Agricultural colleges and inspection firms that develop self-driving rounds need an outdoor navigation robot: a wheeled cart that follows mapped paths, observes its surroundings and brings back samples. It works in dry weather on rough paving and packed earth. Its users rewire it often with plain hand tools, so the computer, sensor supply and leads must be reachable with all covers on.

One person must be able to push it with the power off, without tools. It must stop by a button on the robot and by radio, following IEC 60204-1.

It carries three given units:
- a lidar, 103 mm across and 72 high, with a central 1/4-20 thread 7.1 deep and two 4 mm pin holes 88.9 apart
- a depth camera, 249 mm wide, with a 1/4-20 socket 5.5 deep
- a computer, 190 × 174 × 58 mm, with M4 threads on a 100 mm square

The maker is a small machine builder with a general workshop. Regional suppliers offer casting, moulding, forming, printing, machining, cutting, coating and electronics.

| Target | Value |
|---|---|
| Yearly volume | 60 |
| Length × width × height | at most 850 × 650 × 1,100 mm |
| Mass without payload | at most 60 kg |
| Payload on top | 10 kg |
| Drive supply and short-time power | 24 V, 500 W |
| Speed on the level | at least 0.8 m/s |
| Turning about | within a 1.2 m aisle |
| Slope, driven and parked, loaded | 7° |
| Stop from full speed, level | within 0.5 m |
| Clearance between the wheels | at least 60 mm |
| Running time | at least 2 h |
| Height of lidar window; camera | at least 800; 650 mm |
| Cost without the three given units | at most €2,500 |
| Tooling | at most €6,000 |

---

## What slope and load ask

At the limits the robot weighs 60 + 10 = 70 kg, or 687 N. A 7° slope takes 84 N. Packed earth, at a rolling coefficient of 0.08, takes another 55 N. On wheels of 118 mm radius that is 139 × 0.118 / 2 = 8.2 N m for each of two driven wheels. For kerbs I multiply static wheel loads by three.

## Turning about in 1.2 m

| Choice | Taken | Rejected, and why |
|---|---|---|
| Steering | Two driven front wheels at different speeds, trailing tail | Car steering: 380 mm wheelbase at 35° lock needs a circle over 1.7 m. Four skidding wheels: about 22 N m a side to turn on the spot |
| Tail | One swivel with twin wheels on a rocker | Two casters: four supports on a stiff frame can lift a driven wheel |
| Drive | Wheelchair worm gearmotors | Planetary units: brake and clutch would be extra purchases |
| Traction supply | Two lead-acid blocks | Lithium: lighter, but dearer, and the mass limit allows lead |
| Shell | Vacuum formed | Injection moulding: one large mould would exceed the tooling limit |

The robot turns about the middle of its drive axle. The farthest points are the heads of the tail's screws, 498 mm aft and 82 mm out, so it sweeps a circle of 1.0 m.

## Drive and stopping

Each motor gives 0.08 N m per ampere. About 0.5 A of it goes into idling. Through 38:1 at 70 %, 8.5 A therefore gives 17 N m continuously, twice the slope's demand. The driver's limit of 15 A gives about 31 N m for minutes. No-load speed is 2,850 / 38 = 75 rpm, or 0.93 m/s.

A wheel load of 250 N becomes 750 N at a kerb, 63.5 mm outside the outer output bearing. With 79 mm between bearings, that bearing carries 750 × 142.5 / 79 = 1.35 kN, which a 6904 takes, with a static rating of about 3.7 kN.

A worm of this ratio is hard to push backward. One knob in the tail therefore pulls two cables, which lift the clutch pins out of both worm wheels.

A stop ramps the wheels down at 1.2 m/s². After 1 s a delay relay drops the contactor and the spring-applied brakes. This is a category 1 stop. The ramp is gentle because the caster lifts at an estimated 0.43 g empty, and about 0.3 g with the payload at the deck's front.

## A tail that keeps both tyres down

The twin wheels sit 112 mm apart and roll in opposite directions as the fork swivels, so they scrub little. Their rocker tilts 5° each way, then meets a polyurethane pad.

With the payload aft and the caster turned forward, the tail carries about 380 N. A side force of 0.7 times that bends the stem at its lower bearing by 266 N × 179 mm = 48 N m; the 40 mm trail adds 15 N m at right angles. Together they give 104 MPa in the 17 mm journal, but a kerb that triples both gives 311 MPa, above S235's yield of 235 MPa. The sharp shoulder and fatigue come on top. The stem needs a thicker journal or stronger steel, to be worked out before release.

## Low batteries, upright motors

The motors stand upright. Laid aft, they would run through the battery bay between x = 76 and 184. The bay opens downward, and both blocks ride on one floor hung from four keyholes. They can be changed with every cover on.

The frame is mostly 25 × 25 × 1.5 mm tube, welded to two 5 mm motor plates. Trailing, the caster carries 300 N, or 900 N at a kerb, 171 mm behind the rail roots. Two rails with a section modulus of 973 mm³ share it: 900 × 171 / 2 / 973 = 79 MPa, a third of the yield. Fatigue at their welds is still to be worked out.

## Open deck, sensors above it

The computer sits on a base plate under an open deck, which carries the sensor battery, converter and mast. The lidar caps the mast, so nothing shades its window. Slotted extrusion lets users move the camera shelf; a welded mast would fix it. Pins set the heading of both sensors.

## Making sixty a year

| Pieces | Material | Process and its demands |
|---|---|---|
| Frame tubes, plates, battery floor | Mild steel S235 | Sawn or laser-cut; frame welded in a jig; powder coated |
| Front plate | Stainless steel 304 | Laser-cut, one bend |
| Base plate, deck, tray, shelf, tyre rings | Aluminium 5052-H32 | Laser-cut; thick enough where tapped |
| Hubs, rear axle, rocker pin | Steel C45 | Turned |
| Caster stem and fork | Mild steel S235 | Turned; cut and bent; welded together |
| Caster housing, rocker, outer rims, caps, sensor mounts | Aluminium 6061-T6 | Turned or milled |
| Inner rims | Aluminium 5052-H32 | Spun, with round bends |
| Rear rims | Acetal | Turned, milled |
| Shell panels, bumper | ASA | Formed with draft, then routed |
| Brow, scoops, seam laps | PA12 | Nylon powder printing, no mould |
| Encoder caps, meter frame, switch recess | ASA | Filament printing |
| Mast | Aluminium 6063-T6 | Sawn extrusion |

I buy the gearmotors, tyres, bearings, batteries, driver, switchgear, brackets and fasteners.

## Leads

Traction current runs from a 30 A fuse through the plug, main switch and contactor to the driver. The sensor supply is separate, so the computer stays on after a stop. Deck leads pass through rubber grommets. Three of them run on under the base plate: from the stop button to the controller board, and from the sensor battery to the main switch and the charge socket. In one piece they could be changed only with covers off. They therefore part at a row of three latching plugs on top of the plate, to the right of the computer, with 60 mm of room under the deck. The plugs are coded, so that none can bridge the stop button's loop; pulling that button's plug stops the robot. A clip on the mast takes the weight of the lidar and camera leads. The tail buttons have a 400 mm loop, strapped up clear of the rear tyres, so the tail can come off before it is unplugged.

## Assembly and service

1. Weld and coat the frame; bolt on the finished caster and gearmotors.
2. Slide in the electronics tray from the front; fit the switches and front plate.
3. Fit the base plate and posts, then the side panels, wheels, nose and tail.
4. Add the finished deck, camera and lidar.
5. Lift in the batteries from below.

Nose and tail each come off after three screws. A side panel follows once its wheel and four screws are out.

## Check against the brief

The model doesn't yet have the stronger caster stem, nor the anti-tip rollers and rear parking brake called for below; they hold up its release.

| Target | Verdict |
|---|---|
| 60 a year | Processes suit it; rate to be tested on the first batch |
| Size | Met: 740 × 564 × 953 mm; about 7 mm longer with the freewheel knob pulled |
| Mass | About 50 kg estimated; to be weighed |
| Payload | Deck strength met: 100 N midway between posts 277 mm apart gives 26 MPa in a 100 mm strip, or 78 at a kerb, against a yield of 160 MPa. Stability missed downhill with the payload forward, as set out below; otherwise to be tested |
| 24 V, 500 W | Met by nameplate, 2 × 250 W, short-time |
| Speed | 0.93 m/s without load; to be tested loaded |
| Aisle | Met: 1.0 m |
| 7° slope | Driving torque met, 8.2 of 17 N m. Grip on earth with the payload aft to be tested, and parking too, at every heading: estimated limit 8°, less when aslant, which calls for the rear brake |
| Stop | 0.93² / 2.4 = 0.36 m by calculation; to be tested |
| Clearance | Met: 70 mm under the tilted rocker, 83 under the gearboxes |
| Running time | Traction 288 Wh / about 110 W = 2.6 h; sensors 288 / 76 = 3.8 h; to be tested |
| Sensor heights | Met: lidar 919, camera 765 mm, at their centres |
| Given units | Met: all three mounting patterns are used |
| Access | Met for the computer, the sensor supply and the leads between them, which lie open. Of the five leads that run on under the base plate to the drive electronics and the tail, three end in the plug row on top of the plate and two at the computer's ports; their fixed lower parts lie under covers, out of reach, and the buyer must be asked whether these count |
| Pushing by hand | Clutches need no tools; force to be tested |
| Button and radio stop | Provided; performance level of relays and radio to be worked out, then conformity to be tested |
| Cost, tooling | Neither shown: parts, five forming moulds, the inner rims' spinning tool and the welding jig have to be priced; wheelchair drives, lead-acid blocks and formed panels serve them |

The weak spots stay open. The free caster holds nothing sideways, so the robot may slew round its braked wheels when parked aslant, even on 7°. Both rear wheels need a parking brake, whose hold has to be worked out. A power failure downhill, with the payload forward, may tip it, and is the stop to test first. A 7° slope alone uses 0.12 of the 0.3 g, so rollers must go ahead of the drive wheels; their reach and height have to be worked out, and they may limit the kerbs it climbs. The sensor battery leaves only strips of deck for payload; the buyer has yet to say whether the samples fit. The open deck rules out rain.

design.py (build123d, millimetres) builds the pieces and their assembly, and ends with product, the parts list, where each made piece names the folder of its shop programs. Part 1 of 4:

FILE: design.py
"""Outdoor navigation robot: two driven front wheels, a twin-wheel caster, a formed shell, and a sensor mast on an open deck.

The origin is on the floor under the drive axle; the nose points to -x and the left side to -y.
"""
import functools
import math

from build123d import *


SIDES = (-1, 1)  # left, right
CLEAR = {3: 3.4, 4: 4.5, 5: 5.5, 6: 6.6, 8: 9}  # ISO 273 clearance holes
FRAME_CLEAR = 7  # ISO 273 coarse, for M6 screws that go into the welded frame
PITCH = {3: 0.5, 4: 0.7, 5: 0.8, 6: 1, 8: 1.25, 12: 1.75}
TRIPOD_D, TRIPOD_PITCH, TRIPOD_CLEAR = 6.35, 1.27, 6.8  # 1/4-20 UNC
LEAD_IN = 0.5

# Shell. Guide rows: x, half width, half of the flat, bottom, widest line, top, fullness below and above in per cent
SHELL_ROWS = [
    (-236, 44, 24, 248, 278, 304, 70, 75),
    (-236, 60, 32, 220, 278, 320, 70, 78),
    (-232, 74, 40, 188, 280, 338, 68, 82),
    (-216, 93, 48, 150, 284, 358, 66, 85),
    (-186, 119, 62, 143, 290, 377, 60, 86),
    (-149, 152, 82, 141, 296, 393, 58, 87),
    (-113, 189, 101, 139, 304, 406, 62, 88),
    (-78, 197, 102, 137, 310, 419, 76, 89),
    (-51, 198, 102, 136, 310, 431, 80, 90),
    (-39, 198, 102, 135, 310, 410, 80, 87),
    (-20, 198, 102, 134, 310, 410, 80, 86),
    (15, 198, 102, 132, 310, 410, 80, 86),
    (68, 198, 102, 129, 310, 410, 81, 86),
    (135, 198, 102, 125, 310, 410, 82, 86),
    (205, 198, 102, 123, 310, 410, 82, 86),
    (275, 197, 102, 127, 310, 409, 80, 86),
    (340, 187, 100, 146, 310, 407, 74, 86),
    (398, 169, 95, 177, 310, 405, 72, 84),
    (446, 144, 84, 211, 310, 402, 70, 82),
    (478, 119, 70, 242, 310, 384, 70, 80),
    (488, 104, 62, 262, 310, 360, 72, 78),
    (488, 90, 56, 276, 310, 344, 76, 78),
]
NOSE_ROWS, SIDE_ROWS, BROW_ROWS, TAIL_ROWS = (0, 8), (5, 17), (4, 13), (14, 21)  # the rows that each panel spans
SHELL_WALL, SEAM, GLUE_LINE = 3, 0.6, 0.2
NOSE_SEAM_X, TAIL_SEAM_X, TAIL_X = -100, 282, SHELL_ROWS[-1][0]
SIDE_EDGE_Y = 102  # the side panels' flanges end here
SKIRT_CUT = [(-72, 110), (-72, 166), (-40, 174), (48, 174), (68, 155), (190, 150), (190, 110)]  # x, z round the chassis and the axle
CASTER_NOTCH, CASTER_CUT_HALF, CASTER_CUT_Z, CASTER_CUT_R = (218, 144), 150, 212, 40  # the notch in each side and the opening in the tail
ROUTER_R, SKIRT_R = 6, 10  # inside corners of routed edges
SHELL_DRAFT = 1.5  # degrees, where a flank meets the flat top and bottom
BROW_END_X, BROW_LAP, BROW_LAP_HALF = 36, 16, 85
BUMPER_WALL, BUMPER_BOND = 6, 0.2
BUMPER_TOP = [(64, 247), (114, 289), (157, 368)]  # y, z: each edge is an arc through three points
BUMPER_BOTTOM = [(163, 265), (114, 186), (60, 153)]
BUMPER_TIP_Y, BUMPER_END_X = 165, -146
INTAKE = [(163, 371), (161, 250), (149, 207), (210, 150), (210, 346)]  # y, z of the recess in each cheek
INTAKE_SLOT = [(168, 356), (168, 228), (177, 222), (185, 350)]
OUTLET = [(146, 362), (146, 298), (210, 298), (210, 362)]  # y, z of the recess in each rear corner
OUTLET_X, OUTLET_SLOT = 382, (160, 330, 10, 40)  # the slot's y, z, width and height
SCOOP_RIM, SCOOP_BACK, SCOOP_LENGTH = 5, 3, 80
SCREEN_T, SCREEN_LAP, SCREEN_HOLE, SCREEN_PITCH = 2, 4, 3, 8
LAP_T, LAP_L, LAP_BOND = 2.5, 10, 16  # strips inside the side panels that reach under nose and tail
FRONT_LAP, REAR_LAP = ((5, 8), 110, 380, 420), ((14, 16), 140, 165, 385)  # guide rows, least y, foot, top
INTAKE_LIP, INTAKE_LIP_LEAN = (245, 315), 8  # foot and top of the lip that reaches under a side panel; degrees of lead-in
PANEL_Z, PANEL_WINDOW = 310, (126, 52)  # the switch panel in the tail
RECESS_L, RECESS_WALL = 20, 3  # closes the gap between the tail's window and the switch panel
PAD_D, PAD_BORE, PAD_T, PAD_FITTED, SHELL_HOLE = 18, 7.6, 6, 5.5, 10  # rubber pads each side of the shell, which grip their tube
MOUNT_TUBE_D, MOUNT_FLANGE = 8, (20, 2)  # a shell screw tightens on this tube, not on the pads
SLEEVE_NOTCH = 16  # the covers slide under the base plate, round its sleeves
BROW_PIN, SIDE_PINS, TAIL_PIN, PIN_HOLE = (-4, 0), [(56, 122), (264, 122)], (340, 0), 5.5  # screw tips that keep the covers there
CHIN_SCREW, SKIRT_SCREWS, TAIL_SCREW_Y = (-110, 70), [(-87, 113), (204, 116)], 77
TAIL_BUTTONS, BUTTON_D = [(17.65, -70), (17.75, 0)], 16  # place along the rows, y

# Frame of welded tube 25 x 25 x 1.5
TUBE, TUBE_WALL, TUBE_R = 25, 1.5, 3
CHASSIS_HALF, CHASSIS_Z = 160, 93
BEAM_W, BEAM_H = 20, 60  # the front beam leaves 5.5 for its fillet welds ahead of the gearboxes' bosses
FRONT_TUBE_X, REAR_TUBE_X, TAIL_TUBE_X = -49.5, 192.5, 389.5  # centres
MID_Z, TOP_Z, RAIL_Y = 220, 401, 116  # top faces of the two tiers; the rails' centres
TOP_RAIL_END, TOP_TIE_X, TIE_HOLE_Y = 340, 20, 68
RIVET_NUT_D, RIVET_NUT_HEAD, RIVET_NUT_T, RIVET_NUT_L = 9, 13, 1.5, 13
SPIGOT_HOLE, SPIGOT_PLAY, SPIGOT_L = 9, 0.2, 3  # locates a welded boss
PLATE_T, HEAVY_T = 5, 6  # motor plates; caster plate, fork and tapped lugs
MOTOR_PLATE_WINDOW, MOTOR_PLATE_LOBE_R = (127, 160, 66, 76), 33  # x, z, length, height
FRONT_SCREWS = [(150, 103), (77, 103), (150, 143)]  # y, z
SHEET_T, SHEET_R = 2, 2.5
CHIN_Z, CHIN_END_X, CHIN_HALF = 147, -122, 126  # underside of the front plate's flange
SKIRT_TAB_Z, SKIRT_TAB = 133.3, (38, 34)
CLINCH_HOLE = {3: 4.2, 5: 6.4}

# Traction batteries: two 12 V 12 Ah blocks in a bay that opens downward
BATTERY, BATTERY_EDGE_R = (98, 151, 95), 3  # 6-DZM-12; its round top edges lead it into the bay
BATTERY_X, BATTERY_GAP, BATTERY_PLAY = 130, 2, 2
MAT_T, MAT_FITTED, STRAP = 2, 1.8, (25, 1.2)
BATTERY_POST, TERMINAL, TERMINAL_TAP = (22, 60), (12, 12, 3), 10  # x and y from the block's centre; M5 bolt terminals
FUSE, FUSE_TAB_T = (22, 34, 14), 1.5  # the main fuse is bolted on the plus post
BAY_T, BAY_TOP_Z = 3, 150  # the bay's two walls, and its floor, which is let down with both blocks on it
LUG, LUG_Y, STRAP_SLOT, STRAP_EAR = (20, 24), 140, (4, 26), (6, 42)
KEYHOLE_D, KEYHOLE_SHIFT = 11.5, 7  # the floor hangs on its slackened screws until it is pushed this far to the right
FLOOR_Z = CHASSIS_Z + BAY_T
BATTERY_Y, BATTERY_Z = (BATTERY[1] + BATTERY_GAP) / 2, FLOOR_Z + MAT_FITTED

# Gearmotor: 24 V, 250 W, worm 38:1, with a brake and a freewheel clutch
AXLE_Z, RATIO = 118, 38
WORM_X, WORM_DEPTH = 35, 40  # from the output axis, and behind the mounting face
CASE_R, CASE_DEPTH, CASE_TOP = 35, 64, 70
WORM_WHEEL_D, WORM_WHEEL_W = 56.6, 18  # at the pitch circle
CLUTCH_PIN, CLUTCH_ROD_D, CLUTCH_LIFT, CLUTCH_PLAY = (6, 32), 5, 7, 0.1  # a cross pin in the shaft, which is lifted out of the worm wheel's slots
LEVER_R, LEVER_SWING, LEVER_HUB, LEVER_BOSS = 28, 40, (22, 12), (14, 4)
SHEATH_D, SHEATH_STOP_Z, WIRE_D = 5, 52, 1.5  # the lever's Bowden cable
OUTPUT_BEARING, ROTOR_BEARING = (20, 37, 9), (10, 26, 8)  # 6904 and 6000
OUTPUT_BEARING_Y, ROTOR_BEARING_Z = (-60, 19), (-97, 110)
SNOUT_D, SNOUT_L = 44, 36
MOTOR_BOLTS = [(-28, -14), (-28, 45), (40, -14), (40, 45)]  # x, z from the output axis
MOTOR_D, MOTOR_L, BRAKE_L, ROTOR_SHAFT_D = 76, 120, 30, 10
SHAFT_D, SHAFT_SHOULDER, SHAFT_SEAT = 17, 44, 40
KEY_W, KEY_L, KEY_DEPTH, KEYWAY_TO = 5, 28, 3, 10.8  # DIN 6885 A 5 x 5
ADAPTER_T, CAP_SCREW_R, ENCODER_SCREW_R = 5, 31, 16
ENCODER, ENCODER_CAP_D, ENCODER_CAP_H, ENCODER_CAP_WALL, ENCODER_EAR_T = (26, 12), 52, 17, 2, 3

# Drive wheel; z runs outward from the tyre's middle. All four tyres are low-profile scooter tyres for a bead seat of 122
TYRE_D, TYRE_W, WHEEL_Y = 2 * AXLE_Z, 58, 247
TREAD_BLOCKS, TREAD_DEPTH, TREAD_GROOVE = 36, 4, 4.5
BEAD_SQUEEZE = 0.8  # the rim stretches and clamps each bead by this, which carries the torque
BEAD_D, BEAD_Z, RIM_D, RIM_FACE_Z = 122, 23, 136, 27
RIM_SPLIT_Z, RIM_SHEET, RIM_BEND_R = 17, 3, 3
RIM_WINDOW_D, RIM_BOSS_D, SPOKES, WINDOW_R = 114, 68, 4, 3.5
SPOKE = [(11, 26), (26, 56), (31, 53), (23, 12)]  # one swept spoke
RIM_SCREW_R, RIM_SCREW_ANGLE, RIM_SCREW_SEAT, RIM_SCREW_HEAD_D = 27, 20, 21, 11
HUB_D, HUB_FLANGE_D, HUB_FLANGE_T, HUB_PILOT_D, HUB_BORE_L = 40, 72, 10, 36, 41
CAP_D, CAP_H, CAP_SEAT_D, CAP_PLUG_L, CAP_BORE = 35, 8, 28, 6, 20
CAP_CORD, CAP_GROOVE, CAP_GROOVE_Z = 2, (24.6, 2.65), -4.5  # an O-ring 24 x 2, squeezed 15 %, holds the cap
CAP_NECK = (31, 1.5)  # leaves a gap for a blade under the cap's rim

# Twin-wheel caster; x runs along the trail from the swivel's axis
SWIVEL_X, SWIVEL_ANGLE, TRAIL = 336, 16, 40
REAR_TYRE_D, REAR_TYRE_W, TWIN_Y = 176, 44, 56
REAR_AXLE_Z = REAR_TYRE_D / 2
REAR_BEAD_D, REAR_BEAD_Z, REAR_RIM_D, REAR_RIM_BACK = 122, 16, 132, 20
RING_T, RING_BORE, RING_SCREW_R, RING_LUG_D = 4, 116, 52, 11
REAR_SPOKES, REAR_SPOKE_W, REAR_WINDOW_D, REAR_BOSS_D, REAR_WINDOW_R = 5, 12, 108, 44, 6
BEARING, BEARING_INNER_D, BEARING_SHOULDER_D = (12, 28, 8), 17.1, 24  # 6001 in the wheels
SWIVEL_BEARING, SWIVEL_INNER_D, SWIVEL_SHOULDER_D = (17, 35, 10), 22.8, 31  # 6003 on the stem
RING_GAP = 0.2
SPACER_D, BEARING_WASHER_T, STEM_STEP_D, STEM_WASHER_T = 16, 3, 22, 4
HOUSING_SEAT_D, RIM_SEAT_D = 34.98, 27.92  # press fits for the outer rings, which shoulders hold both ways
WHEEL_SPACER_L, SPACER_LAND, SPACER_PLAY = 12, 1.5, 0.6  # a spacer is centred by the bore between its bearings
FORK_FRONT, FORK_REAR, FORK_TOP, FORK_BOTTOM, FORK_W, FORK_R = -30, 62, 150, 110, 56, 8  # inside faces
ROCKER_W, ROCKER_TOP, ROCKER_BELLY, ROCKER_LUG_R, ROCKER_ANGLE = 32, 145.6, 112, 17, 5
PIN_D, PIN_Z, PIN_HEAD, PIN_THREAD_L = 12, 124, (18, 5), 18  # head: across flats, height
BUSH = (16, 12, 20, 2)  # outside, length, flange, its thickness
STOP_PAD, ROCKER_PLAY, PIN_PLAY = (72, 38, 3), 0.5, 0.4
STEM_PILOT_D, STEM_COLLAR_D, STEM_COLLAR_Z, STEM_THREAD_L = 8, 28, 170, 16
HOUSING_Z, HOUSING_D, HOUSING_FLANGE, HOUSING_PILOT_D, HOUSING_SCREW_R = 174, 46, (76, 10), 42, 30
CASTER_PLATE_L = 68

# Electronics on a tray above the batteries
TRAY_X, TRAY_HALF, TRAY_T, TRAY_SCREW_Y = (-62, 296), 78, 4, 66
TRAY_Z = MID_Z + RIVET_NUT_T + TRAY_T
EAR_T = 4
DRIVER_AT, DRIVER, DRIVER_SCREWS = (22, 0), (76, 110, 24), (60, 70)
IMU_AT, IMU = (-38, 0), (30, 30, 14)
CONTACTOR_AT, CONTACTOR = (252, -52), (44, 36, 42)
DIODE_AT, PRECHARGE_AT, POWER_PART = (252, -18), (252, 8), (30, 16, 14)
CONTROL_FUSE_AT, CHARGE_FUSE_AT, BLADE_FUSE = (200, -30), (200, 30), (24, 14, 14)
RADIO_AT, RADIO = (244, 46), (44, 32, 20)
TAIL_PLUG_AT, TAIL_PLUG = (287, 46), (24, 14, 14)
TAIL_LEAD_D, LEAD_STRAP_X = 4, 290  # the tail buttons' lead is strapped under the right top rail
BATTERY_SOCKET_AT, XT90, XT60 = (-8, 66), (22, 11), (16, 8)  # the section of each plug
XT_PLUG_L, XT_NOSE, XT_SOCKET_H, XT_EAR, XT_PLAY = 26, 8, 13, 5, 0.5
EAR = 7  # from a unit's body to its screw
BOARD_AT, BOARD, BOARD_R, BOARD_HOLES, STANDOFF_L = (128, 0), (104, 116, 1.6), 3, (94, 106), 12
BOARD_Z = TRAY_Z - TRAY_T + STANDOFF_L
BOARD_PLUGS = {  # x, y on the board
    "supply": (45, -39), "contactor": (45, -22), "stop": (45, -5), "radio": (45, 9), "charger": (45, 24), "start": (45, 37),
    "left brake": (8, -50), "left encoder": (-18, -50), "right brake": (8, 50), "right encoder": (-18, 50),
    "driver": (-45, -28), "inertial unit": (-45, 0), "computer": (-45, 28)}
TAIL_BOSS, TAIL_BOSS_TAP = (18, 18), 12  # they set the panel back, so that no knob stands out of the tail
PANEL_X = TAIL_X - SHELL_WALL - PAD_FITTED - TAIL_BOSS[1]  # the switch panel's rear face
PANEL_HALF, PANEL_FOOT_Z, PANEL_TOP_Z, PANEL_T, PANEL_R = 92, 276, 338, 3, 3.5
SWITCH_D, SWITCH_PITCH = 22, 42  # IEC 60947 22 mm panel holes
ISOLATOR, ISOLATOR_KNOB, ISOLATOR_SCREWS, ISOLATOR_STUDS = (48, 48, 40), (30, 22), 32, 24  # the main switch
PULL, PULL_ROD_D, PULL_COLLAR, PULL_KNOB = 20, 6, (12, 3), (26, 8)  # the freewheel control

# Base plate, deck and mast
BASE_Z, BASE_T = 411, 4
BASE_OUTLINE, BASE_R = [(-22, 130), (180, 148), (372, 128)], (24, 30)  # x, y: each side is an arc; corner radii
POST_X, POST_AF, POST_L, POST_STUD, POST_TAP = (33, 310), 10, 74, 16, 14
BASE_SCREW_X = 240
SLEEVE_D = 12  # tapped bosses, welded on the top rails and their tie
CUSHION, CUSHION_T, TAIL_CUSHION_T, CUSHION_X, CUSHION_Y = 20, 6, 3.5, (85, 210), 40  # foam under the covers, on the rails and on the tie
GROMMET_AT, GROMMET_D = (175, 84), 28
DECK_T = 4
DECK_Z = BASE_Z + BASE_T + POST_L + DECK_T
DECK_OUTLINE, DECK_R = [(-14, 124), (180, 142), (356, 126)], (64, 12)
DECK_SLOTS = [(56, 78, 36), (322, 28, 36), (316, 68, 44), (286, 96, 20)]  # x, y, length
DECK_SLOT_W, DECK_GROMMET_AT = 7, (130, 84)
SMALL_GROMMET_AT, SMALL_GROMMET_D = (284, -8), 13
MAST_X, MAST, MAST_L, MAST_R = 55, 30, 370, 2
SLOT_W, SLOT_LIP, SLOT_INSIDE, SLOT_DEPTH, SLOT_FLOOR = 8.2, 2.2, 16.4, 9, 8.4  # 30 series, slot 8
MAST_TAP = 20
BRACKET, BRACKET_W, BRACKET_T, BRACKET_HOLE = 35, 28, 4, 21
SHELF_BRACKET, SHELF_BRACKET_T, SHELF_BRACKET_HOLES = 50, 4.5, (40, 18)
SHELF_Z, SHELF_T, SHELF_X, SHELF_HALF = 720, 6, -36, 60
CAMERA, CAMERA_X, CAMERA_Z, CAMERA_SCREW_X = (66, 249, 43), -50, 744, -18  # front face and underside of the head
CAMERA_FOOT_H, CAMERA_BASE, CAMERA_HINGE, CAMERA_TILT = 17, (64, 96, 12), (-2, 740.5), (-8, 21)
CAMERA_SOCKET, CAMERA_WASHER = 5.5, (13, 6.5, 2)  # ISO 1222 tripod socket; the washer leaves 4.7 of the screw
DOWEL, CAMERA_PIN_Y, SOCKET_PIN_R = (4, 10), 40, 22  # pins that set the heading of camera and lidar
STOP_Z, STOP_X, STOP_BOX, STOP_SCREWS = 742, 80, (44, 44, 40), 62  # the stop button's box, on the mast's right side behind the camera
CLIP_Z, CLIP_W, CLIP_EYE_AT, CLIP_EYE_D = 596, 6, (27, -7), 19  # in the mast's rear slot
WRAP_D, WRAP_L = 21, 42  # round the leads above the clip
SOCKET, SOCKET_R, SOCKET_DEPTH, SOCKET_ROOF, SOCKET_PLAY, SOCKET_SCREW = 38, 3, 22, 12, 0.3, 10
SOCKET_FLANGE = (52, 5, 8)  # across, thickness, corner radius
SOCKET_RELIEF_D, SOCKET_HEAD, SOCKET_LEAD_IN, SOCKET_LEAD_R = 5, (11, 8), 0.8, 2
CUP_D, CUP_H, CUP_FLOOR, CUP_LIP, CUP_NOTCH = 114, 20, 6, (118, 3), 12
LIDAR_D, LIDAR_BASE, LIDAR_WINDOW, LIDAR_CAP, LIDAR_PINS, LIDAR_CABLE_ANGLE = 103, 19, 38, 15, 88.9, -20
LIDAR_SOCKET = 7.1  # depth of the 1/4-20 mount of a VLP-16
LIDAR_Z = DECK_Z + MAST_L + SOCKET_ROOF + CUP_FLOOR

# Equipment on the base plate and the deck
COMPUTER_AT, COMPUTER, COMPUTER_SCREWS = (160, -22), (190, 174, 58), 100  # VESA 100
HAND_AT, HAND_H, HAND_LEAN, HAND_SCREWS = (-8, 101), 86, (-18, -42), [(19, -9), (19, 9)]
PLUG_ROW_AT, PLUG_ROW, PLUG_PITCH = (175, 130), (60, 14, 14), 20  # here the deck's leads part from those under the base plate
PACK_AT, PACK, PACK_R = (182, -36), (146, 100, 78), 12
PACK_TRAY, PACK_PLATE_T = (84, 272, -118, 34), 4  # x from, to, y from, to
PACK_BOLTS_AT, PACK_BOLTS = (178, -42), (152, 132)
PACK_LID, PILLARS, PILLAR_D, PILLAR_TAP = (100, 280, -100, 30), (110, 112), 10, 12
PACK_FOAM_T, PACK_FOAM_FITTED = 3, 2
PILLAR_L = PACK[2] + PACK_FOAM_FITTED
LID_Z = DECK_Z + 2 * PACK_PLATE_T + PILLAR_L
PACK_STRAP_Z, PACK_STRAP, PLUG_AT = 62, (10, 1.2), (268, -81)
SURROUND_AT, SURROUND, SURROUND_SCREWS, METER, METER_X = (174, -106), (112, 14, 70), 96, (76, 48), 3
METER_DEPTH, METER_PLAY, METER_BARB = 20, 0.3, 0.6
CONVERTER_AT, CONVERTER = (234, -34), (66, 58, 25)
INTERFACE_AT, INTERFACE, INTERFACE_HOLES, INTERFACE_COVER = (146, -18), (50, 60, 1.6), (42, 52), (40, 42, 9)
INTERFACE_POST, INTERFACE_PLUG = (5.5, 12), (10, 30, 7)

BOTTOM = (Align.CENTER, Align.CENTER, Align.MIN)
TOP = (Align.CENTER, Align.CENTER, Align.MAX)


def polar(radius, angle):
    return radius * math.cos(math.radians(angle)), radius * math.sin(math.radians(angle))


def grid(centre, spacing):
    """Four places on a rectangle."""
    return [(centre[0] + i * spacing[0] / 2, centre[1] + j * spacing[1] / 2) for i in SIDES for j in SIDES]


def block(x0, x1, y0=-300, y1=300, z0=0, z1=500):
    return Solid.make_box(x1 - x0, y1 - y0, z1 - z0, Plane((x0, y0, z0)))


# ---------------------------------------------------------------- shell

def shell_row(run):
    """The shell's sizes at a place along the guide rows, which steer it as a spline's control points do."""
    beyond = lambda last, before: [2 * a - b for a, b in zip(last, before)]
    rows = [beyond(*SHELL_ROWS[:2]), *SHELL_ROWS, beyond(*SHELL_ROWS[:-3:-1])]
    k = min(max(int(run), 0), len(SHELL_ROWS) - 2)
    t = run - k
    weights = ((1 - t) ** 3, 3 * t ** 3 - 6 * t * t + 4, -3 * t ** 3 + 3 * t * t + 3 * t + 1, t ** 3)
    return [sum(w * v for w, v in zip(weights, column)) / 6 for column in zip(*rows[k:k + 4])]


def shell_point(run, rise):
    """A point of the right flank: rise is -1 at the flat bottom, 0 at the widest line and 1 at the flat top."""
    x, half, flat, bottom, widest, top, below, above = shell_row(run)
    z, full = (top, above / 100) if rise > 0 else (bottom, below / 100)
    t = abs(rise)
    b1, b2, b3 = 3 * t * (1 - t) ** 2, 3 * t * t * (1 - t), t ** 3
    draft = math.copysign((half - flat) * full * math.tan(math.radians(SHELL_DRAFT)), rise)
    return Vector(x, half + (flat - half) * (b2 * (1 - full) + b3), widest + (z - widest) * (b1 * full + b2 + b3) - b2 * draft)


def shell_inward(run, rise, step=1e-3):
    along = shell_point(run + step, rise) - shell_point(run - step, rise)
    return along.cross(shell_point(run, rise + step) - shell_point(run, rise - step)).normalized()


def shell_section(run, depth, flat):
    """The outline at that depth under the skin; flat draws it into one plane, to end a loft."""
    under = lambda rise: shell_point(run, rise) + shell_inward(run, rise) * depth
    right = [under(k / 8) for k in range(-8, 9)]
    if flat:
        right = [Vector(right[8].X, p.Y, p.Z) for p in right]
    left = [Vector(p.X, -p.Y, p.Z) for p in right]
    ends = [(under(end) - under(end * 0.999)) * end / 0.008 for end in SIDES]
    flank = lambda points, way: Edge.make_spline(points, [Vector(0, way * end.Y, end.Z) for end in ends], parameters=list(range(17)), scale=False)
    return Wire([flank(right, 1), Edge.make_line(right[-1], left[-1]), flank(left, -1), Edge.make_line(left[0], right[0])])


@functools.cache
def skin(rows, depth=0):
    """The body between two guide rows, that far under the shell's outside."""
    count = 3 * (rows[1] - rows[0])
    return Solid.make_loft([shell_section(rows[0] + k / 3, depth, k in (0, count)) for k in range(count + 1)])


def button_place(run, y):
    """On the tail's flat top, with z pointing out of the shell."""
    spot = shell_point(run, 1)
    along = shell_point(run + 0.01, 1) - shell_point(run - 0.01, 1)
    return Plane((spot.X, y, spot.Z), z_dir=(-along.Z, 0, along.X)).location


def recess_outline(corners, side, grow=0):
    with BuildSketch() as outline:
        Polygon(*[(side * y, z) for y, z in corners[::side]], align=None)
        fillet(outline.vertices(), ROUTER_R)
        if grow:
            offset(amount=grow)
    return outline.sketch


def skirt_cuts():
    """What is routed from a side panel's lower flange, seen from the side."""
    with BuildSketch() as cuts:
        Polygon(*SKIRT_CUT[::-1], align=None)
        with Locations(CASTER_NOTCH):
            Rectangle(TAIL_SEAM_X - CASTER_NOTCH[0] + 20, CASTER_NOTCH[1] - SKIRT_CUT[0][1], align=(Align.MIN, Align.MAX))
        fillet(cuts.vertices(), SKIRT_R)
    return cuts.sketch


def caster_cut():
    """What is routed from the tail's belly, seen from behind."""
    with BuildSketch() as cut:
        with Locations((0, CASTER_CUT_Z)):
            RectangleRounded(2 * CASTER_CUT_HALF, 3 * CASTER_CUT_R, CASTER_CUT_R, align=(Align.CENTER, Align.MAX))
    return cut.sketch


def bumper_outline():
    with BuildSketch() as outline:
        with BuildLine():
            Line((0, BUMPER_TOP[0][1]), BUMPER_TOP[0])
            ThreePointArc(*BUMPER_TOP)
            Polyline(BUMPER_TOP[-1], (BUMPER_TIP_Y, BUMPER_TOP[-1][1]), BUMPER_BOTTOM[0])
            ThreePointArc(*BUMPER_BOTTOM)
            Line(BUMPER_BOTTOM[-1], (0, BUMPER_BOTTOM[-1][1]))
            mirror(about=Plane.YZ)
        make_face()
        fillet([v for v in outline.vertices() if abs(v.Y - BUMPER_TOP[0][1]) < 0.1 and abs(v.X) > 1], 2 * ROUTER_R)
    return outline.sketch


def sleeve_notch(x, y, way):
    """The notch round a sleeve, open toward way."""
    return Plane((x, y, BASE_Z), x_dir=way, z_dir=(0, 0, 1)) * Solid.make_box(60, SLEEVE_NOTCH, 30, Plane((-SLEEVE_NOTCH / 2, -SLEEVE_NOTCH / 2, -20)))


def make_nose():
    recesses = [recess_outline(INTAKE, side) for side in SIDES]
    with BuildPart() as nose:
        add(skin(NOSE_ROWS))
        add(block(NOSE_SEAM_X, 0), mode=Mode.SUBTRACT)
        add(skin(NOSE_ROWS, SHELL_WALL), mode=Mode.SUBTRACT)
        with BuildSketch(Plane.YZ.offset(NOSE_SEAM_X + 1)):
            add(recesses)
        extrude(amount=-SCOOP_LENGTH, mode=Mode.SUBTRACT)
        with Locations(*[(CHIN_SCREW[0], side * CHIN_SCREW[1], CHIN_Z) for side in SIDES]):
            Cylinder(SHELL_HOLE / 2, 30, mode=Mode.SUBTRACT)
    return nose.part


@functools.cache
def make_right_side():
    cuts = skirt_cuts()
    with BuildPart() as panel:
        add(skin(SIDE_ROWS))
        add(block(NOSE_SEAM_X + SEAM, TAIL_SEAM_X, SIDE_EDGE_Y + SEAM), mode=Mode.INTERSECT)
        add(skin(SIDE_ROWS, SHELL_WALL), mode=Mode.SUBTRACT)
        with BuildSketch(Plane.XZ):
            add(cuts)
        extrude(amount=-WHEEL_Y, mode=Mode.SUBTRACT)
        with Locations(*[(x, y, SKIRT_TAB_Z) for x, y in SKIRT_SCREWS]):
            Cylinder(SHELL_HOLE / 2, 40, mode=Mode.SUBTRACT)
        add([sleeve_notch(x, RAIL_Y, (0, -1, 0)) for x in (POST_X[0], BASE_SCREW_X)], mode=Mode.SUBTRACT)
        with Locations(*[(x, y, BASE_Z) for x, y in SIDE_PINS]):
            Cylinder(PIN_HOLE / 2, 30, mode=Mode.SUBTRACT)
    return panel.part


def make_left_side():
    return mirror(make_right_side(), Plane.XZ)


def make_tail():
    recesses, opening = [recess_outline(OUTLET, side) for side in SIDES], caster_cut()
    with BuildPart() as tail:
        add(skin(TAIL_ROWS))
        add(block(0, TAIL_SEAM_X + SEAM), mode=Mode.SUBTRACT)
        add(skin(TAIL_ROWS, SHELL_WALL), mode=Mode.SUBTRACT)
        with BuildSketch(Plane.YZ):
            add(opening)
        extrude(amount=TAIL_X, mode=Mode.SUBTRACT)
        with BuildSketch(Plane.YZ.offset(OUTLET_X)):
            add(recesses)
        extrude(amount=SCOOP_LENGTH, mode=Mode.SUBTRACT)
        with BuildSketch(Plane.YZ.offset(TAIL_X)):
            with Locations((0, PANEL_Z)):
                RectangleRounded(*PANEL_WINDOW, ROUTER_R)
            with Locations(*[(side * TAIL_SCREW_Y, PANEL_Z) for side in SIDES]):
                Circle(SHELL_HOLE / 2)
        extrude(amount=10, both=True, mode=Mode.SUBTRACT)
        add([sleeve_notch(POST_X[1], side * RAIL_Y, (-1, 0, 0)) for side in SIDES], mode=Mode.SUBTRACT)
        with Locations((*TAIL_PIN, BASE_Z)):
            Cylinder(PIN_HOLE / 2, 30, mode=Mode.SUBTRACT)
        with Locations(*[button_place(*spot) for spot in TAIL_BUTTONS]):
            Cylinder(BUTTON_D / 2, 20, mode=Mode.SUBTRACT)
    return tail.part


def make_brow():
    """The ridge ahead of the base plate; its lap is bonded under the nose's rim."""
    top = block(NOSE_SEAM_X + SEAM, BROW_END_X, -SIDE_EDGE_Y + SEAM, SIDE_EDGE_Y - SEAM, 380)
    under = block(NOSE_SEAM_X - BROW_LAP, NOSE_SEAM_X + BROW_LAP, -BROW_LAP_HALF, BROW_LAP_HALF, 380)
    outside = (skin(BROW_ROWS) & top) - skin(BROW_ROWS, SHELL_WALL + 2 * GLUE_LINE)
    lap = (skin(BROW_ROWS, SHELL_WALL + GLUE_LINE / 2) & under) - skin(BROW_ROWS, 2 * SHELL_WALL)
    with BuildPart() as brow:
        add(outside)
        add(lap)
        add([sleeve_notch(TOP_TIE_X, side * TIE_HOLE_Y, (1, 0, 0)) for side in SIDES], mode=Mode.SUBTRACT)
        with Locations((*BROW_PIN, BASE_Z)):
            Cylinder(PIN_HOLE / 2, 30, mode=Mode.SUBTRACT)
    return brow.part


def make_bumper():
    outline = bumper_outline()
    with BuildPart() as bumper:
        with BuildSketch(Plane.YZ.offset(BUMPER_END_X)):
            add(outline)
        extrude(amount=-200)
        add(skin(NOSE_ROWS, -BUMPER_BOND - BUMPER_WALL), mode=Mode.INTERSECT)
        add(skin(NOSE_ROWS, -BUMPER_BOND), mode=Mode.SUBTRACT)
    return bumper.part


def scoop(rows, corners, slot, back_x, way):
    """A recess that is bonded behind a cut-out of the shell; it opens from its back wall at back_x toward way."""
    rim, room = recess_outline(corners, 1, SCOOP_RIM), recess_outline(corners, 1)
    with BuildPart() as part:
        with BuildSketch(Plane.YZ.offset(back_x)):
            add(rim)
        extrude(amount=way * SCOOP_LENGTH)
        add(skin(rows, SHELL_WALL + GLUE_LINE), mode=Mode.INTERSECT)
        with BuildSketch(Plane.YZ.offset(back_x + way * SCOOP_BACK)):
            add(room)
        extrude(amount=way * SCOOP_LENGTH, mode=Mode.SUBTRACT)
        with BuildSketch(Plane.YZ.offset(back_x)):
            add(slot)
        extrude(amount=way * SCOOP_BACK, mode=Mode.SUBTRACT)
    return part.part


@functools.cache
def make_right_intake():
    recess = scoop(NOSE_ROWS, INTAKE, Polygon(*INTAKE_SLOT, align=None), NOSE_SEAM_X, -1)
    back = (skin(NOSE_ROWS, SHELL_WALL + GLUE_LINE) & block(NOSE_SEAM_X - SCOOP_BACK, NOSE_SEAM_X, 0, 300, *INTAKE_LIP)).faces().sort_by(Axis.X)[-1]
    lip = back - Pos(0, -LAP_T, 0) * back
    with BuildPart() as intake:
        add(recess)
        extrude(lip, amount=LAP_L, dir=(*polar(1, -INTAKE_LIP_LEAN), 0))
    return intake.part


def make_left_intake():
    return mirror(make_right_intake(), Plane.XZ)


@functools.cache
def make_right_outlet():
    return scoop(TAIL_ROWS, OUTLET, Pos(*OUTLET_SLOT[:2]) * RectangleRounded(*OUTLET_SLOT[2:], 3), OUTLET_X - SCOOP_BACK, 1)


def make_left_outlet():
    return mirror(make_right_outlet(), Plane.XZ)


def lap(x0, x1, rows, y, foot, top):
    """A strip that follows the shell's inside across a seam."""
    with BuildPart() as strip:
        add(block(x0, x1, y, 300, foot, top))
        add(skin(rows, SHELL_WALL + GLUE_LINE), mode=Mode.INTERSECT)
        add(skin(rows, SHELL_WALL + GLUE_LINE + LAP_T), mode=Mode.SUBTRACT)
    return strip.part


@functools.cache
def make_right_front_lap():
    return lap(NOSE_SEAM_X - LAP_L, NOSE_SEAM_X + LAP_BOND, *FRONT_LAP)


def make_left_front_lap():
    return mirror(make_right_front_lap(), Plane.XZ)


@functools.cache
def make_right_rear_lap():
    return lap(TAIL_SEAM_X - LAP_BOND, TAIL_SEAM_X + LAP_L, *REAR_LAP)


def make_left_rear_lap():
    return mirror(make_right_rear_lap(), Plane.XZ)


def make_switch_recess():
    with BuildPart() as recess:
        with BuildSketch():
            RectangleRounded(*PANEL_WINDOW, ROUTER_R)
            offset(amount=RECESS_WALL)
            RectangleRounded(*PANEL_WINDOW, ROUTER_R, mode=Mode.SUBTRACT)
        extrude(amount=RECESS_L)
    return recess.part


def make_screen():
    """The dark screen behind an intake's slot, drawn flat."""
    (inner, top), (_, foot) = INTAKE_SLOT[:2]
    rows = int((top - foot) / SCREEN_PITCH) - 1
    with BuildPart() as screen:
        with BuildSketch():
            Polygon(*[(y - inner + dy, z - foot + dz) for (y, z), (dy, dz) in zip(INTAKE_SLOT, (
                (-2 * SCREEN_LAP, SCREEN_LAP), (-2 * SCREEN_LAP, -SCREEN_LAP), (0, -1), (0, SCREEN_LAP)))], align=None)
            with Locations((SCREEN_HOLE + 1, (top - foot) / 2)):
                with GridLocations(0, SCREEN_PITCH, 1, rows):
                    Circle(SCREEN_HOLE / 2, mode=Mode.SUBTRACT)
        extrude(amount=SCREEN_T)
    return screen.part


def ring(outside, bore, height):
    with BuildPart() as part:
        Cylinder(outside / 2, height, align=BOTTOM)
        Hole(bore / 2)
    return part.part


def plate(length, width, thickness, corner, holes=()):
    """A flat rectangle about its origin; holes: (diameter, places)."""
    with BuildPart() as part:
        with BuildSketch():
            RectangleRounded(length, width, corner)
            for diameter, places in holes:
                with Locations(*places):
                    Circle(diameter / 2, mode=Mode.SUBTRACT)
        extrude(amount=thickness)
    return part.part


MOUNT_GRIP = 2 * PAD_FITTED + SHELL_WALL


def make_pad():
    return ring(PAD_D, PAD_BORE, PAD_T)


def make_mount_tube():
    """Its flange carries the outer pad."""
    c, d, (flange, thick) = LEAD_IN, MOUNT_TUBE_D, MOUNT_FLANGE
    return turned((CLEAR[5], 0), (d - 2 * c, 0), (d, c), (d, MOUNT_GRIP), (flange, MOUNT_GRIP), (flange, MOUNT_GRIP + thick), (CLEAR[5], MOUNT_GRIP + thick))


def make_cushion():
    return plate(CUSHION, CUSHION, CUSHION_T, 3)


def make_tail_cushion():
    return plate(CUSHION, CUSHION, TAIL_CUSHION_T, 3)


# ---------------------------------------------------------------- frame

CROSS_L, TIE_L = 2 * CHASSIS_HALF, 2 * RAIL_Y - TUBE
UPRIGHT_L = TOP_Z - TUBE - MID_Z
FRONT_X, MID_END_X = FRONT_TUBE_X - TUBE / 2, REAR_TUBE_X + TUBE / 2
TOP_RAIL_L, CASTER_RAIL_L = TOP_RAIL_END - FRONT_X, TAIL_TUBE_X + TUBE / 2 - MID_END_X
FRONT_SCREW_SPOTS = [(side * y, z) for y, z in FRONT_SCREWS for side in SIDES]
VENT_D = 4  # lets the air out while a closed tube is welded


def facing(spot, way, x=None):
    """A place whose z axis points that way; a screw's head lies on that side."""
    return Plane(spot, z_dir=way, x_dir=x or ((0, 1, 0) if abs(way[0]) > 0.9 else (1, 0, 0))).location


def tube(plane, length, holes=(), hole_d=RIVET_NUT_D, width=TUBE, height=TUBE):
    """Square or rectangular tube, centred on the plane, with holes through one wall."""
    with BuildPart() as part:
        with BuildSketch(plane):
            RectangleRounded(width, height, TUBE_R)
            RectangleRounded(width - 2 * TUBE_WALL, height - 2 * TUBE_WALL, TUBE_R - TUBE_WALL, mode=Mode.SUBTRACT)
        extrude(amount=length / 2, both=True)
        if holes:
            with Locations(*holes):
                Hole(hole_d / 2, 2 * TUBE_WALL)
    return part.part


def make_front_beam():
    return tube(Plane.XZ, CROSS_L, [facing((-BEAM_W / 2, y, z - CHASSIS_Z - BEAM_H / 2), (-1, 0, 0)) for y, z in FRONT_SCREW_SPOTS], width=BEAM_W, height=BEAM_H)


def make_cross_tube():
    return tube(Plane.XZ, CROSS_L, [Pos(0, side * TRAY_SCREW_Y, TUBE / 2) for side in SIDES])


def make_tie_tube():
    return tube(Plane.XZ, TIE_L, [Pos(0, side * TIE_HOLE_Y, TUBE / 2) for side in SIDES], SPIGOT_HOLE)


def make_upright():
    return tube(Plane.XY, UPRIGHT_L, [facing((TUBE / 2, 0, 0), (1, 0, 0))], VENT_D)


def make_top_rail():
    return tube(Plane.YZ, TOP_RAIL_L, [Pos(x - FRONT_X - TOP_RAIL_L / 2, 0, TUBE / 2) for x in (*POST_X, BASE_SCREW_X)], SPIGOT_HOLE)


def make_caster_rail():
    return tube(Plane.YZ, CASTER_RAIL_L)


def make_motor_plate():
    """A wall of the chassis, drawn flat about the axle."""
    low, high = CHASSIS_Z - AXLE_Z, MID_Z - AXLE_Z
    x, z, length, height = MOTOR_PLATE_WINDOW
    with BuildPart() as plate:
        with BuildSketch() as outline:
            Polygon((FRONT_X, low), (BAY_X[1] + 2, low), (BAY_X[1] + 2, BAY_TOP_Z - AXLE_Z), (MID_END_X + 4, high - 1.4 * TUBE),
                    (MID_END_X + 4, high + 4), (FRONT_X, high + 4), align=None)
            fillet(outline.vertices(), 2)
            Circle(MOTOR_PLATE_LOBE_R)
            Circle((SNOUT_D + 0.3) / 2, mode=Mode.SUBTRACT)
            with Locations(*MOTOR_BOLTS):
                Circle(CLEAR[8] / 2, mode=Mode.SUBTRACT)
            with Locations((x, z - AXLE_Z)):
                RectangleRounded(length, height, 12, mode=Mode.SUBTRACT)
        extrude(amount=PLATE_T)
    return plate.part


def bent_section(corners, thickness, radius):
    """The section of a strip that is bent at the corners of its middle line, on the XZ plane."""
    with BuildSketch(Plane.XZ) as section:
        with BuildLine():
            FilletPolyline(*corners, radius=radius + thickness / 2)
        trace(line_width=thickness)
    return section.sketch


BAY_X = tuple(BATTERY_X + side * (BATTERY[0] / 2 + BATTERY_PLAY + BAY_T) for side in SIDES)  # outside faces
LUG_SPOTS = grid((0, 0), (BAY_X[1] - BAY_X[0] + LUG[0], 2 * LUG_Y))  # from the bay's centre
LUG_TAPS, SKIRT_TAB_TAPS = [(0, 0)], [(SKIRT_SCREWS[1][0] - BAY_X[1] - SKIRT_TAB[0] / 2, 0)]


def make_bay_wall():
    return plate(CROSS_L, BAY_TOP_Z - FLOOR_Z, BAY_T, 1)


def make_floor_lug():
    return plate(*LUG, HEAVY_T, 1, [(6, LUG_TAPS)])


def make_battery_floor():
    width, ear = BAY_X[1] - BAY_X[0], LUG[1] + KEYHOLE_SHIFT
    with BuildPart() as floor:
        with BuildSketch() as outline:
            with Locations((0, -KEYHOLE_SHIFT / 2)):
                Rectangle(width, 2 * LUG_Y + ear)
                with GridLocations(0, 2 * LUG_Y, 1, 2):
                    Rectangle(width + 2 * LUG[0], ear)
            with GridLocations(0, 2 * BATTERY_Y, 1, 2):
                Rectangle(width + 2 * STRAP_EAR[0], STRAP_EAR[1])
            fillet(outline.vertices(), 2)
            with Locations(*LUG_SPOTS):
                with Locations((0, -KEYHOLE_SHIFT / 2)):
                    SlotCenterToCenter(KEYHOLE_SHIFT, FRAME_CLEAR, rotation=90, mode=Mode.SUBTRACT)
                with Locations((0, -KEYHOLE_SHIFT)):
                    Circle(KEYHOLE_D / 2, mode=Mode.SUBTRACT)
            with GridLocations(BATTERY[0] + STRAP_SLOT[0], 2 * BATTERY_Y, 2, 2):
                RectangleRounded(*STRAP_SLOT, 0.5, mode=Mode.SUBTRACT)
        extrude(amount=BAY_T)
    return floor.part


def make_skirt_tab():
    return plate(*SKIRT_TAB, HEAVY_T, 1, [(5, SKIRT_TAB_TAPS)])


HOUSING_SCREWS = [polar(HOUSING_SCREW_R, 45 + 90 * k) for k in range(4)]


def make_caster_plate():
    return plate(CASTER_PLATE_L, 2 * RAIL_Y + 6, HEAVY_T, 3, [(HOUSING_PILOT_D + 0.3, [(0, 0)]), (CLEAR[6], HOUSING_SCREWS)])


FRONT_PLATE_X = FRONT_X - RIVET_NUT_T  # its rear face
FRONT_LINE = [(-SHEET_T / 2, CHASSIS_Z), (-SHEET_T / 2, CHIN_Z + SHEET_T / 2), (CHIN_END_X - FRONT_PLATE_X, CHIN_Z + SHEET_T / 2)]
CHIN_NUTS = [(x, side * y) for x, y in (CHIN_SCREW, SKIRT_SCREWS[0]) for side in SIDES]


def make_front_plate():
    """The bright plate across the chassis; its flange carries the nose and the side panels."""
    section, end, relief = bent_section(FRONT_LINE, SHEET_T, SHEET_R), FRONT_LINE[-1][0], 3
    half, bend_z = CHASSIS_HALF + PLATE_T, CHIN_Z - SHEET_R - SHEET_T
    with BuildPart() as part:
        extrude(section, amount=CHIN_HALF, both=True)
        with BuildSketch(Plane.XY.offset(CHIN_Z)):
            Polygon((0.6 * end, CHIN_HALF), (end, CHIN_HALF), (end, CHIN_SCREW[1] + 16), align=None)
            mirror(about=Plane.XZ)
        extrude(amount=SHEET_T, mode=Mode.SUBTRACT)
        with BuildSketch(Plane.YZ) as ears:
            Polygon((CHIN_HALF, CHASSIS_Z), (half, CHASSIS_Z), (half, CHASSIS_Z + BEAM_H), (CHIN_HALF + relief, CHASSIS_Z + BEAM_H),
                    (CHIN_HALF + relief, bend_z), (CHIN_HALF, bend_z), align=None)
            fillet(ears.vertices().group_by(Axis.X)[-1], 3)
            mirror(about=Plane.YZ)
        extrude(amount=-SHEET_T)
        with Locations(*[facing((0, y, z), (1, 0, 0)) for y, z in FRONT_SCREW_SPOTS]):
            Hole(FRAME_CLEAR / 2, SHEET_T)
        with Locations(*[(x - FRONT_PLATE_X, y, CHIN_Z + SHEET_T) for x, y in CHIN_NUTS]):
            Hole(CLINCH_HOLE[5] / 2, SHEET_T)
    return part.part


PANEL_MID_X = PANEL_X - PANEL_T / 2 - TAIL_TUBE_X
PANEL_LINE = [(-6, PANEL_T / 2), (20, PANEL_T / 2), (PANEL_MID_X, PANEL_FOOT_Z - MID_Z), (PANEL_MID_X, PANEL_TOP_Z - MID_Z)]


ISOLATOR_HOLES = grid((0, 0), (ISOLATOR_SCREWS, ISOLATOR_SCREWS))


def make_switch_panel():
    """Welded on the tail's tie tube; it carries the main switch, the freewheel control, the charge socket and the tail cover."""
    section = bent_section(PANEL_LINE, PANEL_T, PANEL_R)
    on_face = lambda y: facing((PANEL_X - TAIL_TUBE_X, y, PANEL_Z - MID_Z), (1, 0, 0))
    with BuildPart() as panel:
        extrude(section, amount=PANEL_HALF, both=True)
        with Locations(on_face(-SWITCH_PITCH)):
            Hole((ISOLATOR_KNOB[0] + 1) / 2, PANEL_T)
            with Locations(*ISOLATOR_HOLES):
                Hole(CLEAR[4] / 2, PANEL_T)
        with Locations(on_face(0), on_face(SWITCH_PITCH)):
            Hole((SWITCH_D + 0.3) / 2, PANEL_T)
        with Locations(*[on_face(side * TAIL_SCREW_Y) for side in SIDES]):
            Hole(SPIGOT_HOLE / 2, PANEL_T)
    return panel.part


def weld_boss(diameter, height, thread, depth):
    """A tapped boss that stands on z = 0, with a spigot below."""
    c, spigot = LEAD_IN, SPIGOT_HOLE - SPIGOT_PLAY
    blank = turned((0, -SPIGOT_L), (spigot - 2 * c, -SPIGOT_L), (spigot, c - SPIGOT_L), (spigot, 0), (diameter, 0), (diameter, height), (0, height))
    with BuildPart() as boss:
        add(blank)
        with Locations((0, 0, height)):
            Hole(thread / 2, depth)
    return boss.part


def make_tail_boss():
    return weld_boss(*TAIL_BOSS, 5, TAIL_BOSS_TAP)


def make_battery_mat():
    return plate(BATTERY[0] - 6, 2 * BATTERY[1] + BATTERY_GAP - 6, MAT_T, 6)


def ear_screws(at, size):
    return [(at[0] + side * (size[0] / 2 + EAR), at[1]) for side in SIDES]


def socket_screws(plug):
    return [(side * (plug[0] / 2 + XT_EAR), 0) for side in SIDES]


def socket_opening(plug):
    return plug[0] + 3 * XT_PLAY, plug[1] + 3 * XT_PLAY


TRAY_SCREWS = [(x, side * TRAY_SCREW_Y) for x in (FRONT_TUBE_X, REAR_TUBE_X) for side in SIDES]
TRAY_TAPS = [*grid(DRIVER_AT, DRIVER_SCREWS),
             *[(x, y + side * (size[0] / 2 + EAR)) for (x, y), size in ((IMU_AT, IMU), (CONTROL_FUSE_AT, BLADE_FUSE), (CHARGE_FUSE_AT, BLADE_FUSE), (TAIL_PLUG_AT, TAIL_PLUG)) for side in SIDES],
             *ear_screws(CONTACTOR_AT, CONTACTOR), *ear_screws(DIODE_AT, POWER_PART), *ear_screws(PRECHARGE_AT, POWER_PART), *ear_screws(RADIO_AT, RADIO)]
BATTERY_SOCKET_TAPS = [(BATTERY_SOCKET_AT[0] + along, BATTERY_SOCKET_AT[1]) for along, _ in socket_screws(XT90)]
STANDOFFS = grid(BOARD_AT, BOARD_HOLES)


def make_tray():
    with BuildPart() as tray:
        with BuildSketch():
            with Locations((sum(TRAY_X) / 2, 0)):
                RectangleRounded(TRAY_X[1] - TRAY_X[0], 2 * TRAY_HALF, 6)
            for diameter, places in ((FRAME_CLEAR, TRAY_SCREWS), (4, TRAY_TAPS), (3, BATTERY_SOCKET_TAPS), (CLINCH_HOLE[3], STANDOFFS)):
                with Locations(*places):
                    Circle(diameter / 2, mode=Mode.SUBTRACT)
            with Locations(BATTERY_SOCKET_AT):
                RectangleRounded(*socket_opening(XT90), XT_PLAY, mode=Mode.SUBTRACT)
        extrude(amount=TRAY_T)
    return tray.part


def make_controller_board():
    return plate(*BOARD, BOARD_R, [(3.2, grid((0, 0), BOARD_HOLES))])


# ---------------------------------------------------------------- drive wheels

def turned(*corners):
    """A solid of revolution about z from (diameter, z) corners."""
    with BuildPart() as part:
        with BuildSketch(Plane.XZ):
            Polygon(*[(d / 2, z) for d, z in corners], align=None)
        revolve(axis=Axis.Z)
    return part.part


HUB_BACK_Z = CHASSIS_HALF + SHAFT_SHOULDER - WHEEL_Y
HUB_FACE_Z, HUB_NUT_Z = RIM_SPLIT_Z - RIM_SHEET, HUB_BACK_Z + HUB_BORE_L
RIM_SCREWS = [polar(RIM_SCREW_R, RIM_SCREW_ANGLE + 90 * k) for k in range(SPOKES)]
RIM_BORE = HUB_PILOT_D + 0.2

def make_hub():
    c, flange_z = LEAD_IN, HUB_FACE_Z - HUB_FLANGE_T
    blank = turned((SHAFT_D + 2 * c, HUB_BACK_Z), (HUB_D - 2 * c, HUB_BACK_Z), (HUB_D, HUB_BACK_Z + c), (HUB_D, flange_z),
                   (HUB_FLANGE_D - 2 * c, flange_z), (HUB_FLANGE_D, flange_z + c), (HUB_FLANGE_D, HUB_FACE_Z - c), (HUB_FLANGE_D - 2 * c, HUB_FACE_Z),
                   (HUB_PILOT_D, HUB_FACE_Z), (HUB_PILOT_D, RIM_FACE_Z - c), (HUB_PILOT_D - 2 * c, RIM_FACE_Z), (CAP_SEAT_D + 2 * c, RIM_FACE_Z),
                   (CAP_SEAT_D, RIM_FACE_Z - c), (CAP_SEAT_D, HUB_NUT_Z), (SHAFT_D, HUB_NUT_Z), (SHAFT_D, HUB_BACK_Z + c))
    with BuildPart() as hub:
        add(blank)
        with Locations((0, 0, HUB_BACK_Z)):
            Box(KEYWAY_TO, KEY_W, HUB_BORE_L, align=(Align.MIN, Align.CENTER, Align.MIN), mode=Mode.SUBTRACT)
        with Locations(*[(x, y, HUB_FACE_Z) for x, y in RIM_SCREWS]):
            Hole(6 / 2, HUB_FLANGE_T)
    return hub.part


def rim_windows():
    with BuildSketch() as windows:
        Circle(RIM_WINDOW_D / 2)
        Circle(RIM_BOSS_D / 2, mode=Mode.SUBTRACT)
        with PolarLocations(0, SPOKES):
            Polygon(*SPOKE[::-1], align=None, mode=Mode.SUBTRACT)
        fillet(windows.vertices(), WINDOW_R)
    return windows.sketch


def make_outer_rim():
    """The bright half: a ring and four swept spokes."""
    c, windows = LEAD_IN, rim_windows()
    blank = turned((RIM_BORE + 2 * c, RIM_SPLIT_Z), (BEAD_D - 4 * c, RIM_SPLIT_Z), (BEAD_D, RIM_SPLIT_Z + 2 * c), (BEAD_D, BEAD_Z), (RIM_D, BEAD_Z),
                   (RIM_D, RIM_FACE_Z - 2), (RIM_D - 4, RIM_FACE_Z), (RIM_BORE, RIM_FACE_Z), (RIM_BORE, RIM_SPLIT_Z + c))
    with BuildPart() as rim:
        add(blank)
        extrude(windows, amount=RIM_FACE_Z, dir=(0, 0, 1), mode=Mode.SUBTRACT)
        with Locations(*[(x, y, RIM_FACE_Z) for x, y in RIM_SCREWS]):
            CounterBoreHole(CLEAR[6] / 2, RIM_SCREW_HEAD_D / 2, RIM_FACE_Z - RIM_SCREW_SEAT)
    return rim.part


INNER_RIM_DEPTH = HUB_FACE_Z + BEAD_Z + RIM_SHEET


def make_inner_rim():
    """The black half, a spun cup; z rises from the face that lies on the hub."""
    mid = RIM_SHEET / 2
    section = bent_section([(RIM_BORE / 2, -mid), (BEAD_D / 2 - mid, -mid), (BEAD_D / 2 - mid, INNER_RIM_DEPTH - mid), (RIM_D / 2, INNER_RIM_DEPTH - mid)], RIM_SHEET, RIM_BEND_R)
    with BuildPart() as rim:
        revolve(section, Axis.Z)
        with Locations(*[(x, -y) for x, y in RIM_SCREWS]):
            Hole(CLEAR[6] / 2, RIM_SHEET)
    return rim.part


CAP_PLUG_D, CAP_HOLLOW = CAP_SEAT_D - 0.2, CAP_H - 3


def make_hub_cap():
    c, (neck, gap), (root, width), z = LEAD_IN, CAP_NECK, CAP_GROOVE, CAP_GROOVE_Z
    return turned((CAP_BORE, -CAP_PLUG_L), (CAP_PLUG_D - 2 * c, -CAP_PLUG_L), (CAP_PLUG_D, c - CAP_PLUG_L), (CAP_PLUG_D, z), (root, z), (root, z + width), (CAP_PLUG_D, z + width),
                  (CAP_PLUG_D, 0), (neck, 0), (neck, gap), (CAP_D, gap), (CAP_D, CAP_H - 1.5), (CAP_D - 3, CAP_H), (0, CAP_H), (0, CAP_HOLLOW), (CAP_BORE, CAP_HOLLOW))


def make_cap_ring():
    with BuildPart() as seal:
        Torus((CAP_GROOVE[0] + CAP_SEAT_D) / 4, CAP_CORD / 2)
    return seal.part


def make_tyre():
    """Foam-filled tyre with a block tread."""
    r, w, seat, bead = TYRE_D / 2, TYRE_W / 2, BEAD_D / 2 - BEAD_SQUEEZE, BEAD_Z + BEAD_SQUEEZE
    step, rib = 360 / TREAD_BLOCKS, 9
    with BuildPart() as tyre:
        with BuildSketch(Plane.XZ):
            with BuildLine():
                Polyline((seat, 0), (seat, bead - 4), (seat + 4, bead), (RIM_D / 2 + 1, bead))
                ThreePointArc((RIM_D / 2 + 1, bead), (r - 28, w), (r - 12, w - 3))
                ThreePointArc((r - 12, w - 3), (r - 7, w - 6), (r - 3.5, w - 11))
                RadiusArc((r - 3.5, w - 11), (r, 0), 48)
                mirror(about=Plane.XZ)
            make_face()
            with Locations(*[(r, side * rib) for side in SIDES]):
                Rectangle(2 * TREAD_DEPTH + 2, TREAD_GROOVE - 1, mode=Mode.SUBTRACT)
        revolve(axis=Axis.Z)
        with PolarLocations(r, TREAD_BLOCKS, step / 2):
            Box(2 * TREAD_DEPTH + 1, TREAD_GROOVE, 2 * rib, mode=Mode.SUBTRACT)
        for side in SIDES:
            shoulder = [(r - 4.5, rib), (r + 1, rib), (r + 1, w + 2), (r - 24, w + 2), (r - 22, w - 2), (r - 14, w - 6), (r - 7.5, w - 12)]
            wall = [(r - 12, w + 2), (r - 24, w + 2), (r - 22, w - 2), (r - 12, w - 5)]
            for corners, width, start in ((shoulder, TREAD_GROOVE, 0), (wall, TREAD_GROOVE - 1.5, step / 2)):
                face = Face(Wire.make_polygon([(x, -width / 2, side * z) for x, z in corners]))
                with PolarLocations(0, TREAD_BLOCKS, start):
                    add(Solid.extrude(face, (0, width, 0)), mode=Mode.SUBTRACT)
    return tyre.part


# ---------------------------------------------------------------- gearmotor, brake and encoder

WHEEL_BACK, WHEEL_FACE = (-WORM_DEPTH + side * WORM_WHEEL_W / 2 for side in SIDES)  # of the worm wheel, from the mounting face
CLUTCH_Z, LEVER_EYE = WHEEL_FACE - CLUTCH_PIN[0] / 2, polar(LEVER_R, 180 + LEVER_SWING / 2)  # the eye's x and z


@functools.cache
def make_right_gearbox():
    """Cast case; the origin is on the output axis, in the mounting face."""
    worm = Plane((WORM_X, -WORM_DEPTH, 0))
    with BuildPart() as case:
        with BuildSketch(Plane.XZ.offset(16)):
            Circle(CASE_R)
            with Locations((7, 18)):
                RectangleRounded(84, 84, 9)
        extrude(amount=CASE_DEPTH - 16)
        with BuildSketch(Plane.XZ):
            Circle(SNOUT_D / 2 + 5)
            with Locations(*MOTOR_BOLTS):
                Circle(8.5)
        extrude(amount=16)
        with BuildSketch(Plane.XZ):
            Circle(SNOUT_D / 2)
        extrude(amount=-SNOUT_L)
        chamfer(case.faces().sort_by(Axis.Y)[-1].edges(), 1)
        with BuildSketch(Plane.XZ.offset(CASE_DEPTH)):
            Circle(LEVER_BOSS[0] / 2)
        extrude(amount=LEVER_BOSS[1])
        with Locations((LEVER_EYE[0], -CASE_DEPTH - LEVER_HUB[1] / 2, SHEATH_STOP_Z)):
            Box(10, LEVER_HUB[1], 6, align=TOP)
            Hole(WIRE_D, 6)
        with Locations(worm.offset(-32)):
            Cylinder(18, CASE_TOP + 32, align=BOTTOM)
        with Locations(worm.offset(CASE_TOP)):
            Cylinder(MOTOR_D / 2, 10, align=TOP)
            Hole(10, CASE_TOP + 20)
        with Locations(worm.offset(CASE_TOP + ROTOR_BEARING_Z[0] - 1)):
            Cylinder(ROTOR_BEARING[1] / 2, ROTOR_BEARING[2] + 1, align=BOTTOM, mode=Mode.SUBTRACT)
        for start, end, d in ((-61, SNOUT_L, 26), (WHEEL_BACK - 0.2, WHEEL_FACE + 0.2, 61), (WHEEL_FACE, WHEEL_FACE + CLUTCH_LIFT + 1, CLUTCH_PIN[1] + 4),
                              (-CASE_DEPTH - LEVER_BOSS[1], 0, CLUTCH_ROD_D + CLUTCH_PLAY), (OUTPUT_BEARING_Y[0], OUTPUT_BEARING_Y[0] + OUTPUT_BEARING[2], OUTPUT_BEARING[1]),
                              (OUTPUT_BEARING_Y[1], SNOUT_L, OUTPUT_BEARING[1])):
            with Locations(facing((0, start, 0), (0, 1, 0))):
                Cylinder(d / 2, end - start, align=BOTTOM, mode=Mode.SUBTRACT)
        with Locations(*[facing((x, 0, z), (0, 1, 0)) for x, z in MOTOR_BOLTS]):
            Hole(8 / 2, 18)
    return case.part


def make_left_gearbox():
    return mirror(make_right_gearbox(), Plane.XZ)


KEY_Z, SHAFT_END = SHAFT_SHOULDER + SHAFT_SEAT / 2, SHAFT_SHOULDER + SHAFT_SEAT + 21


JOURNAL = OUTPUT_BEARING[0] - 0.04
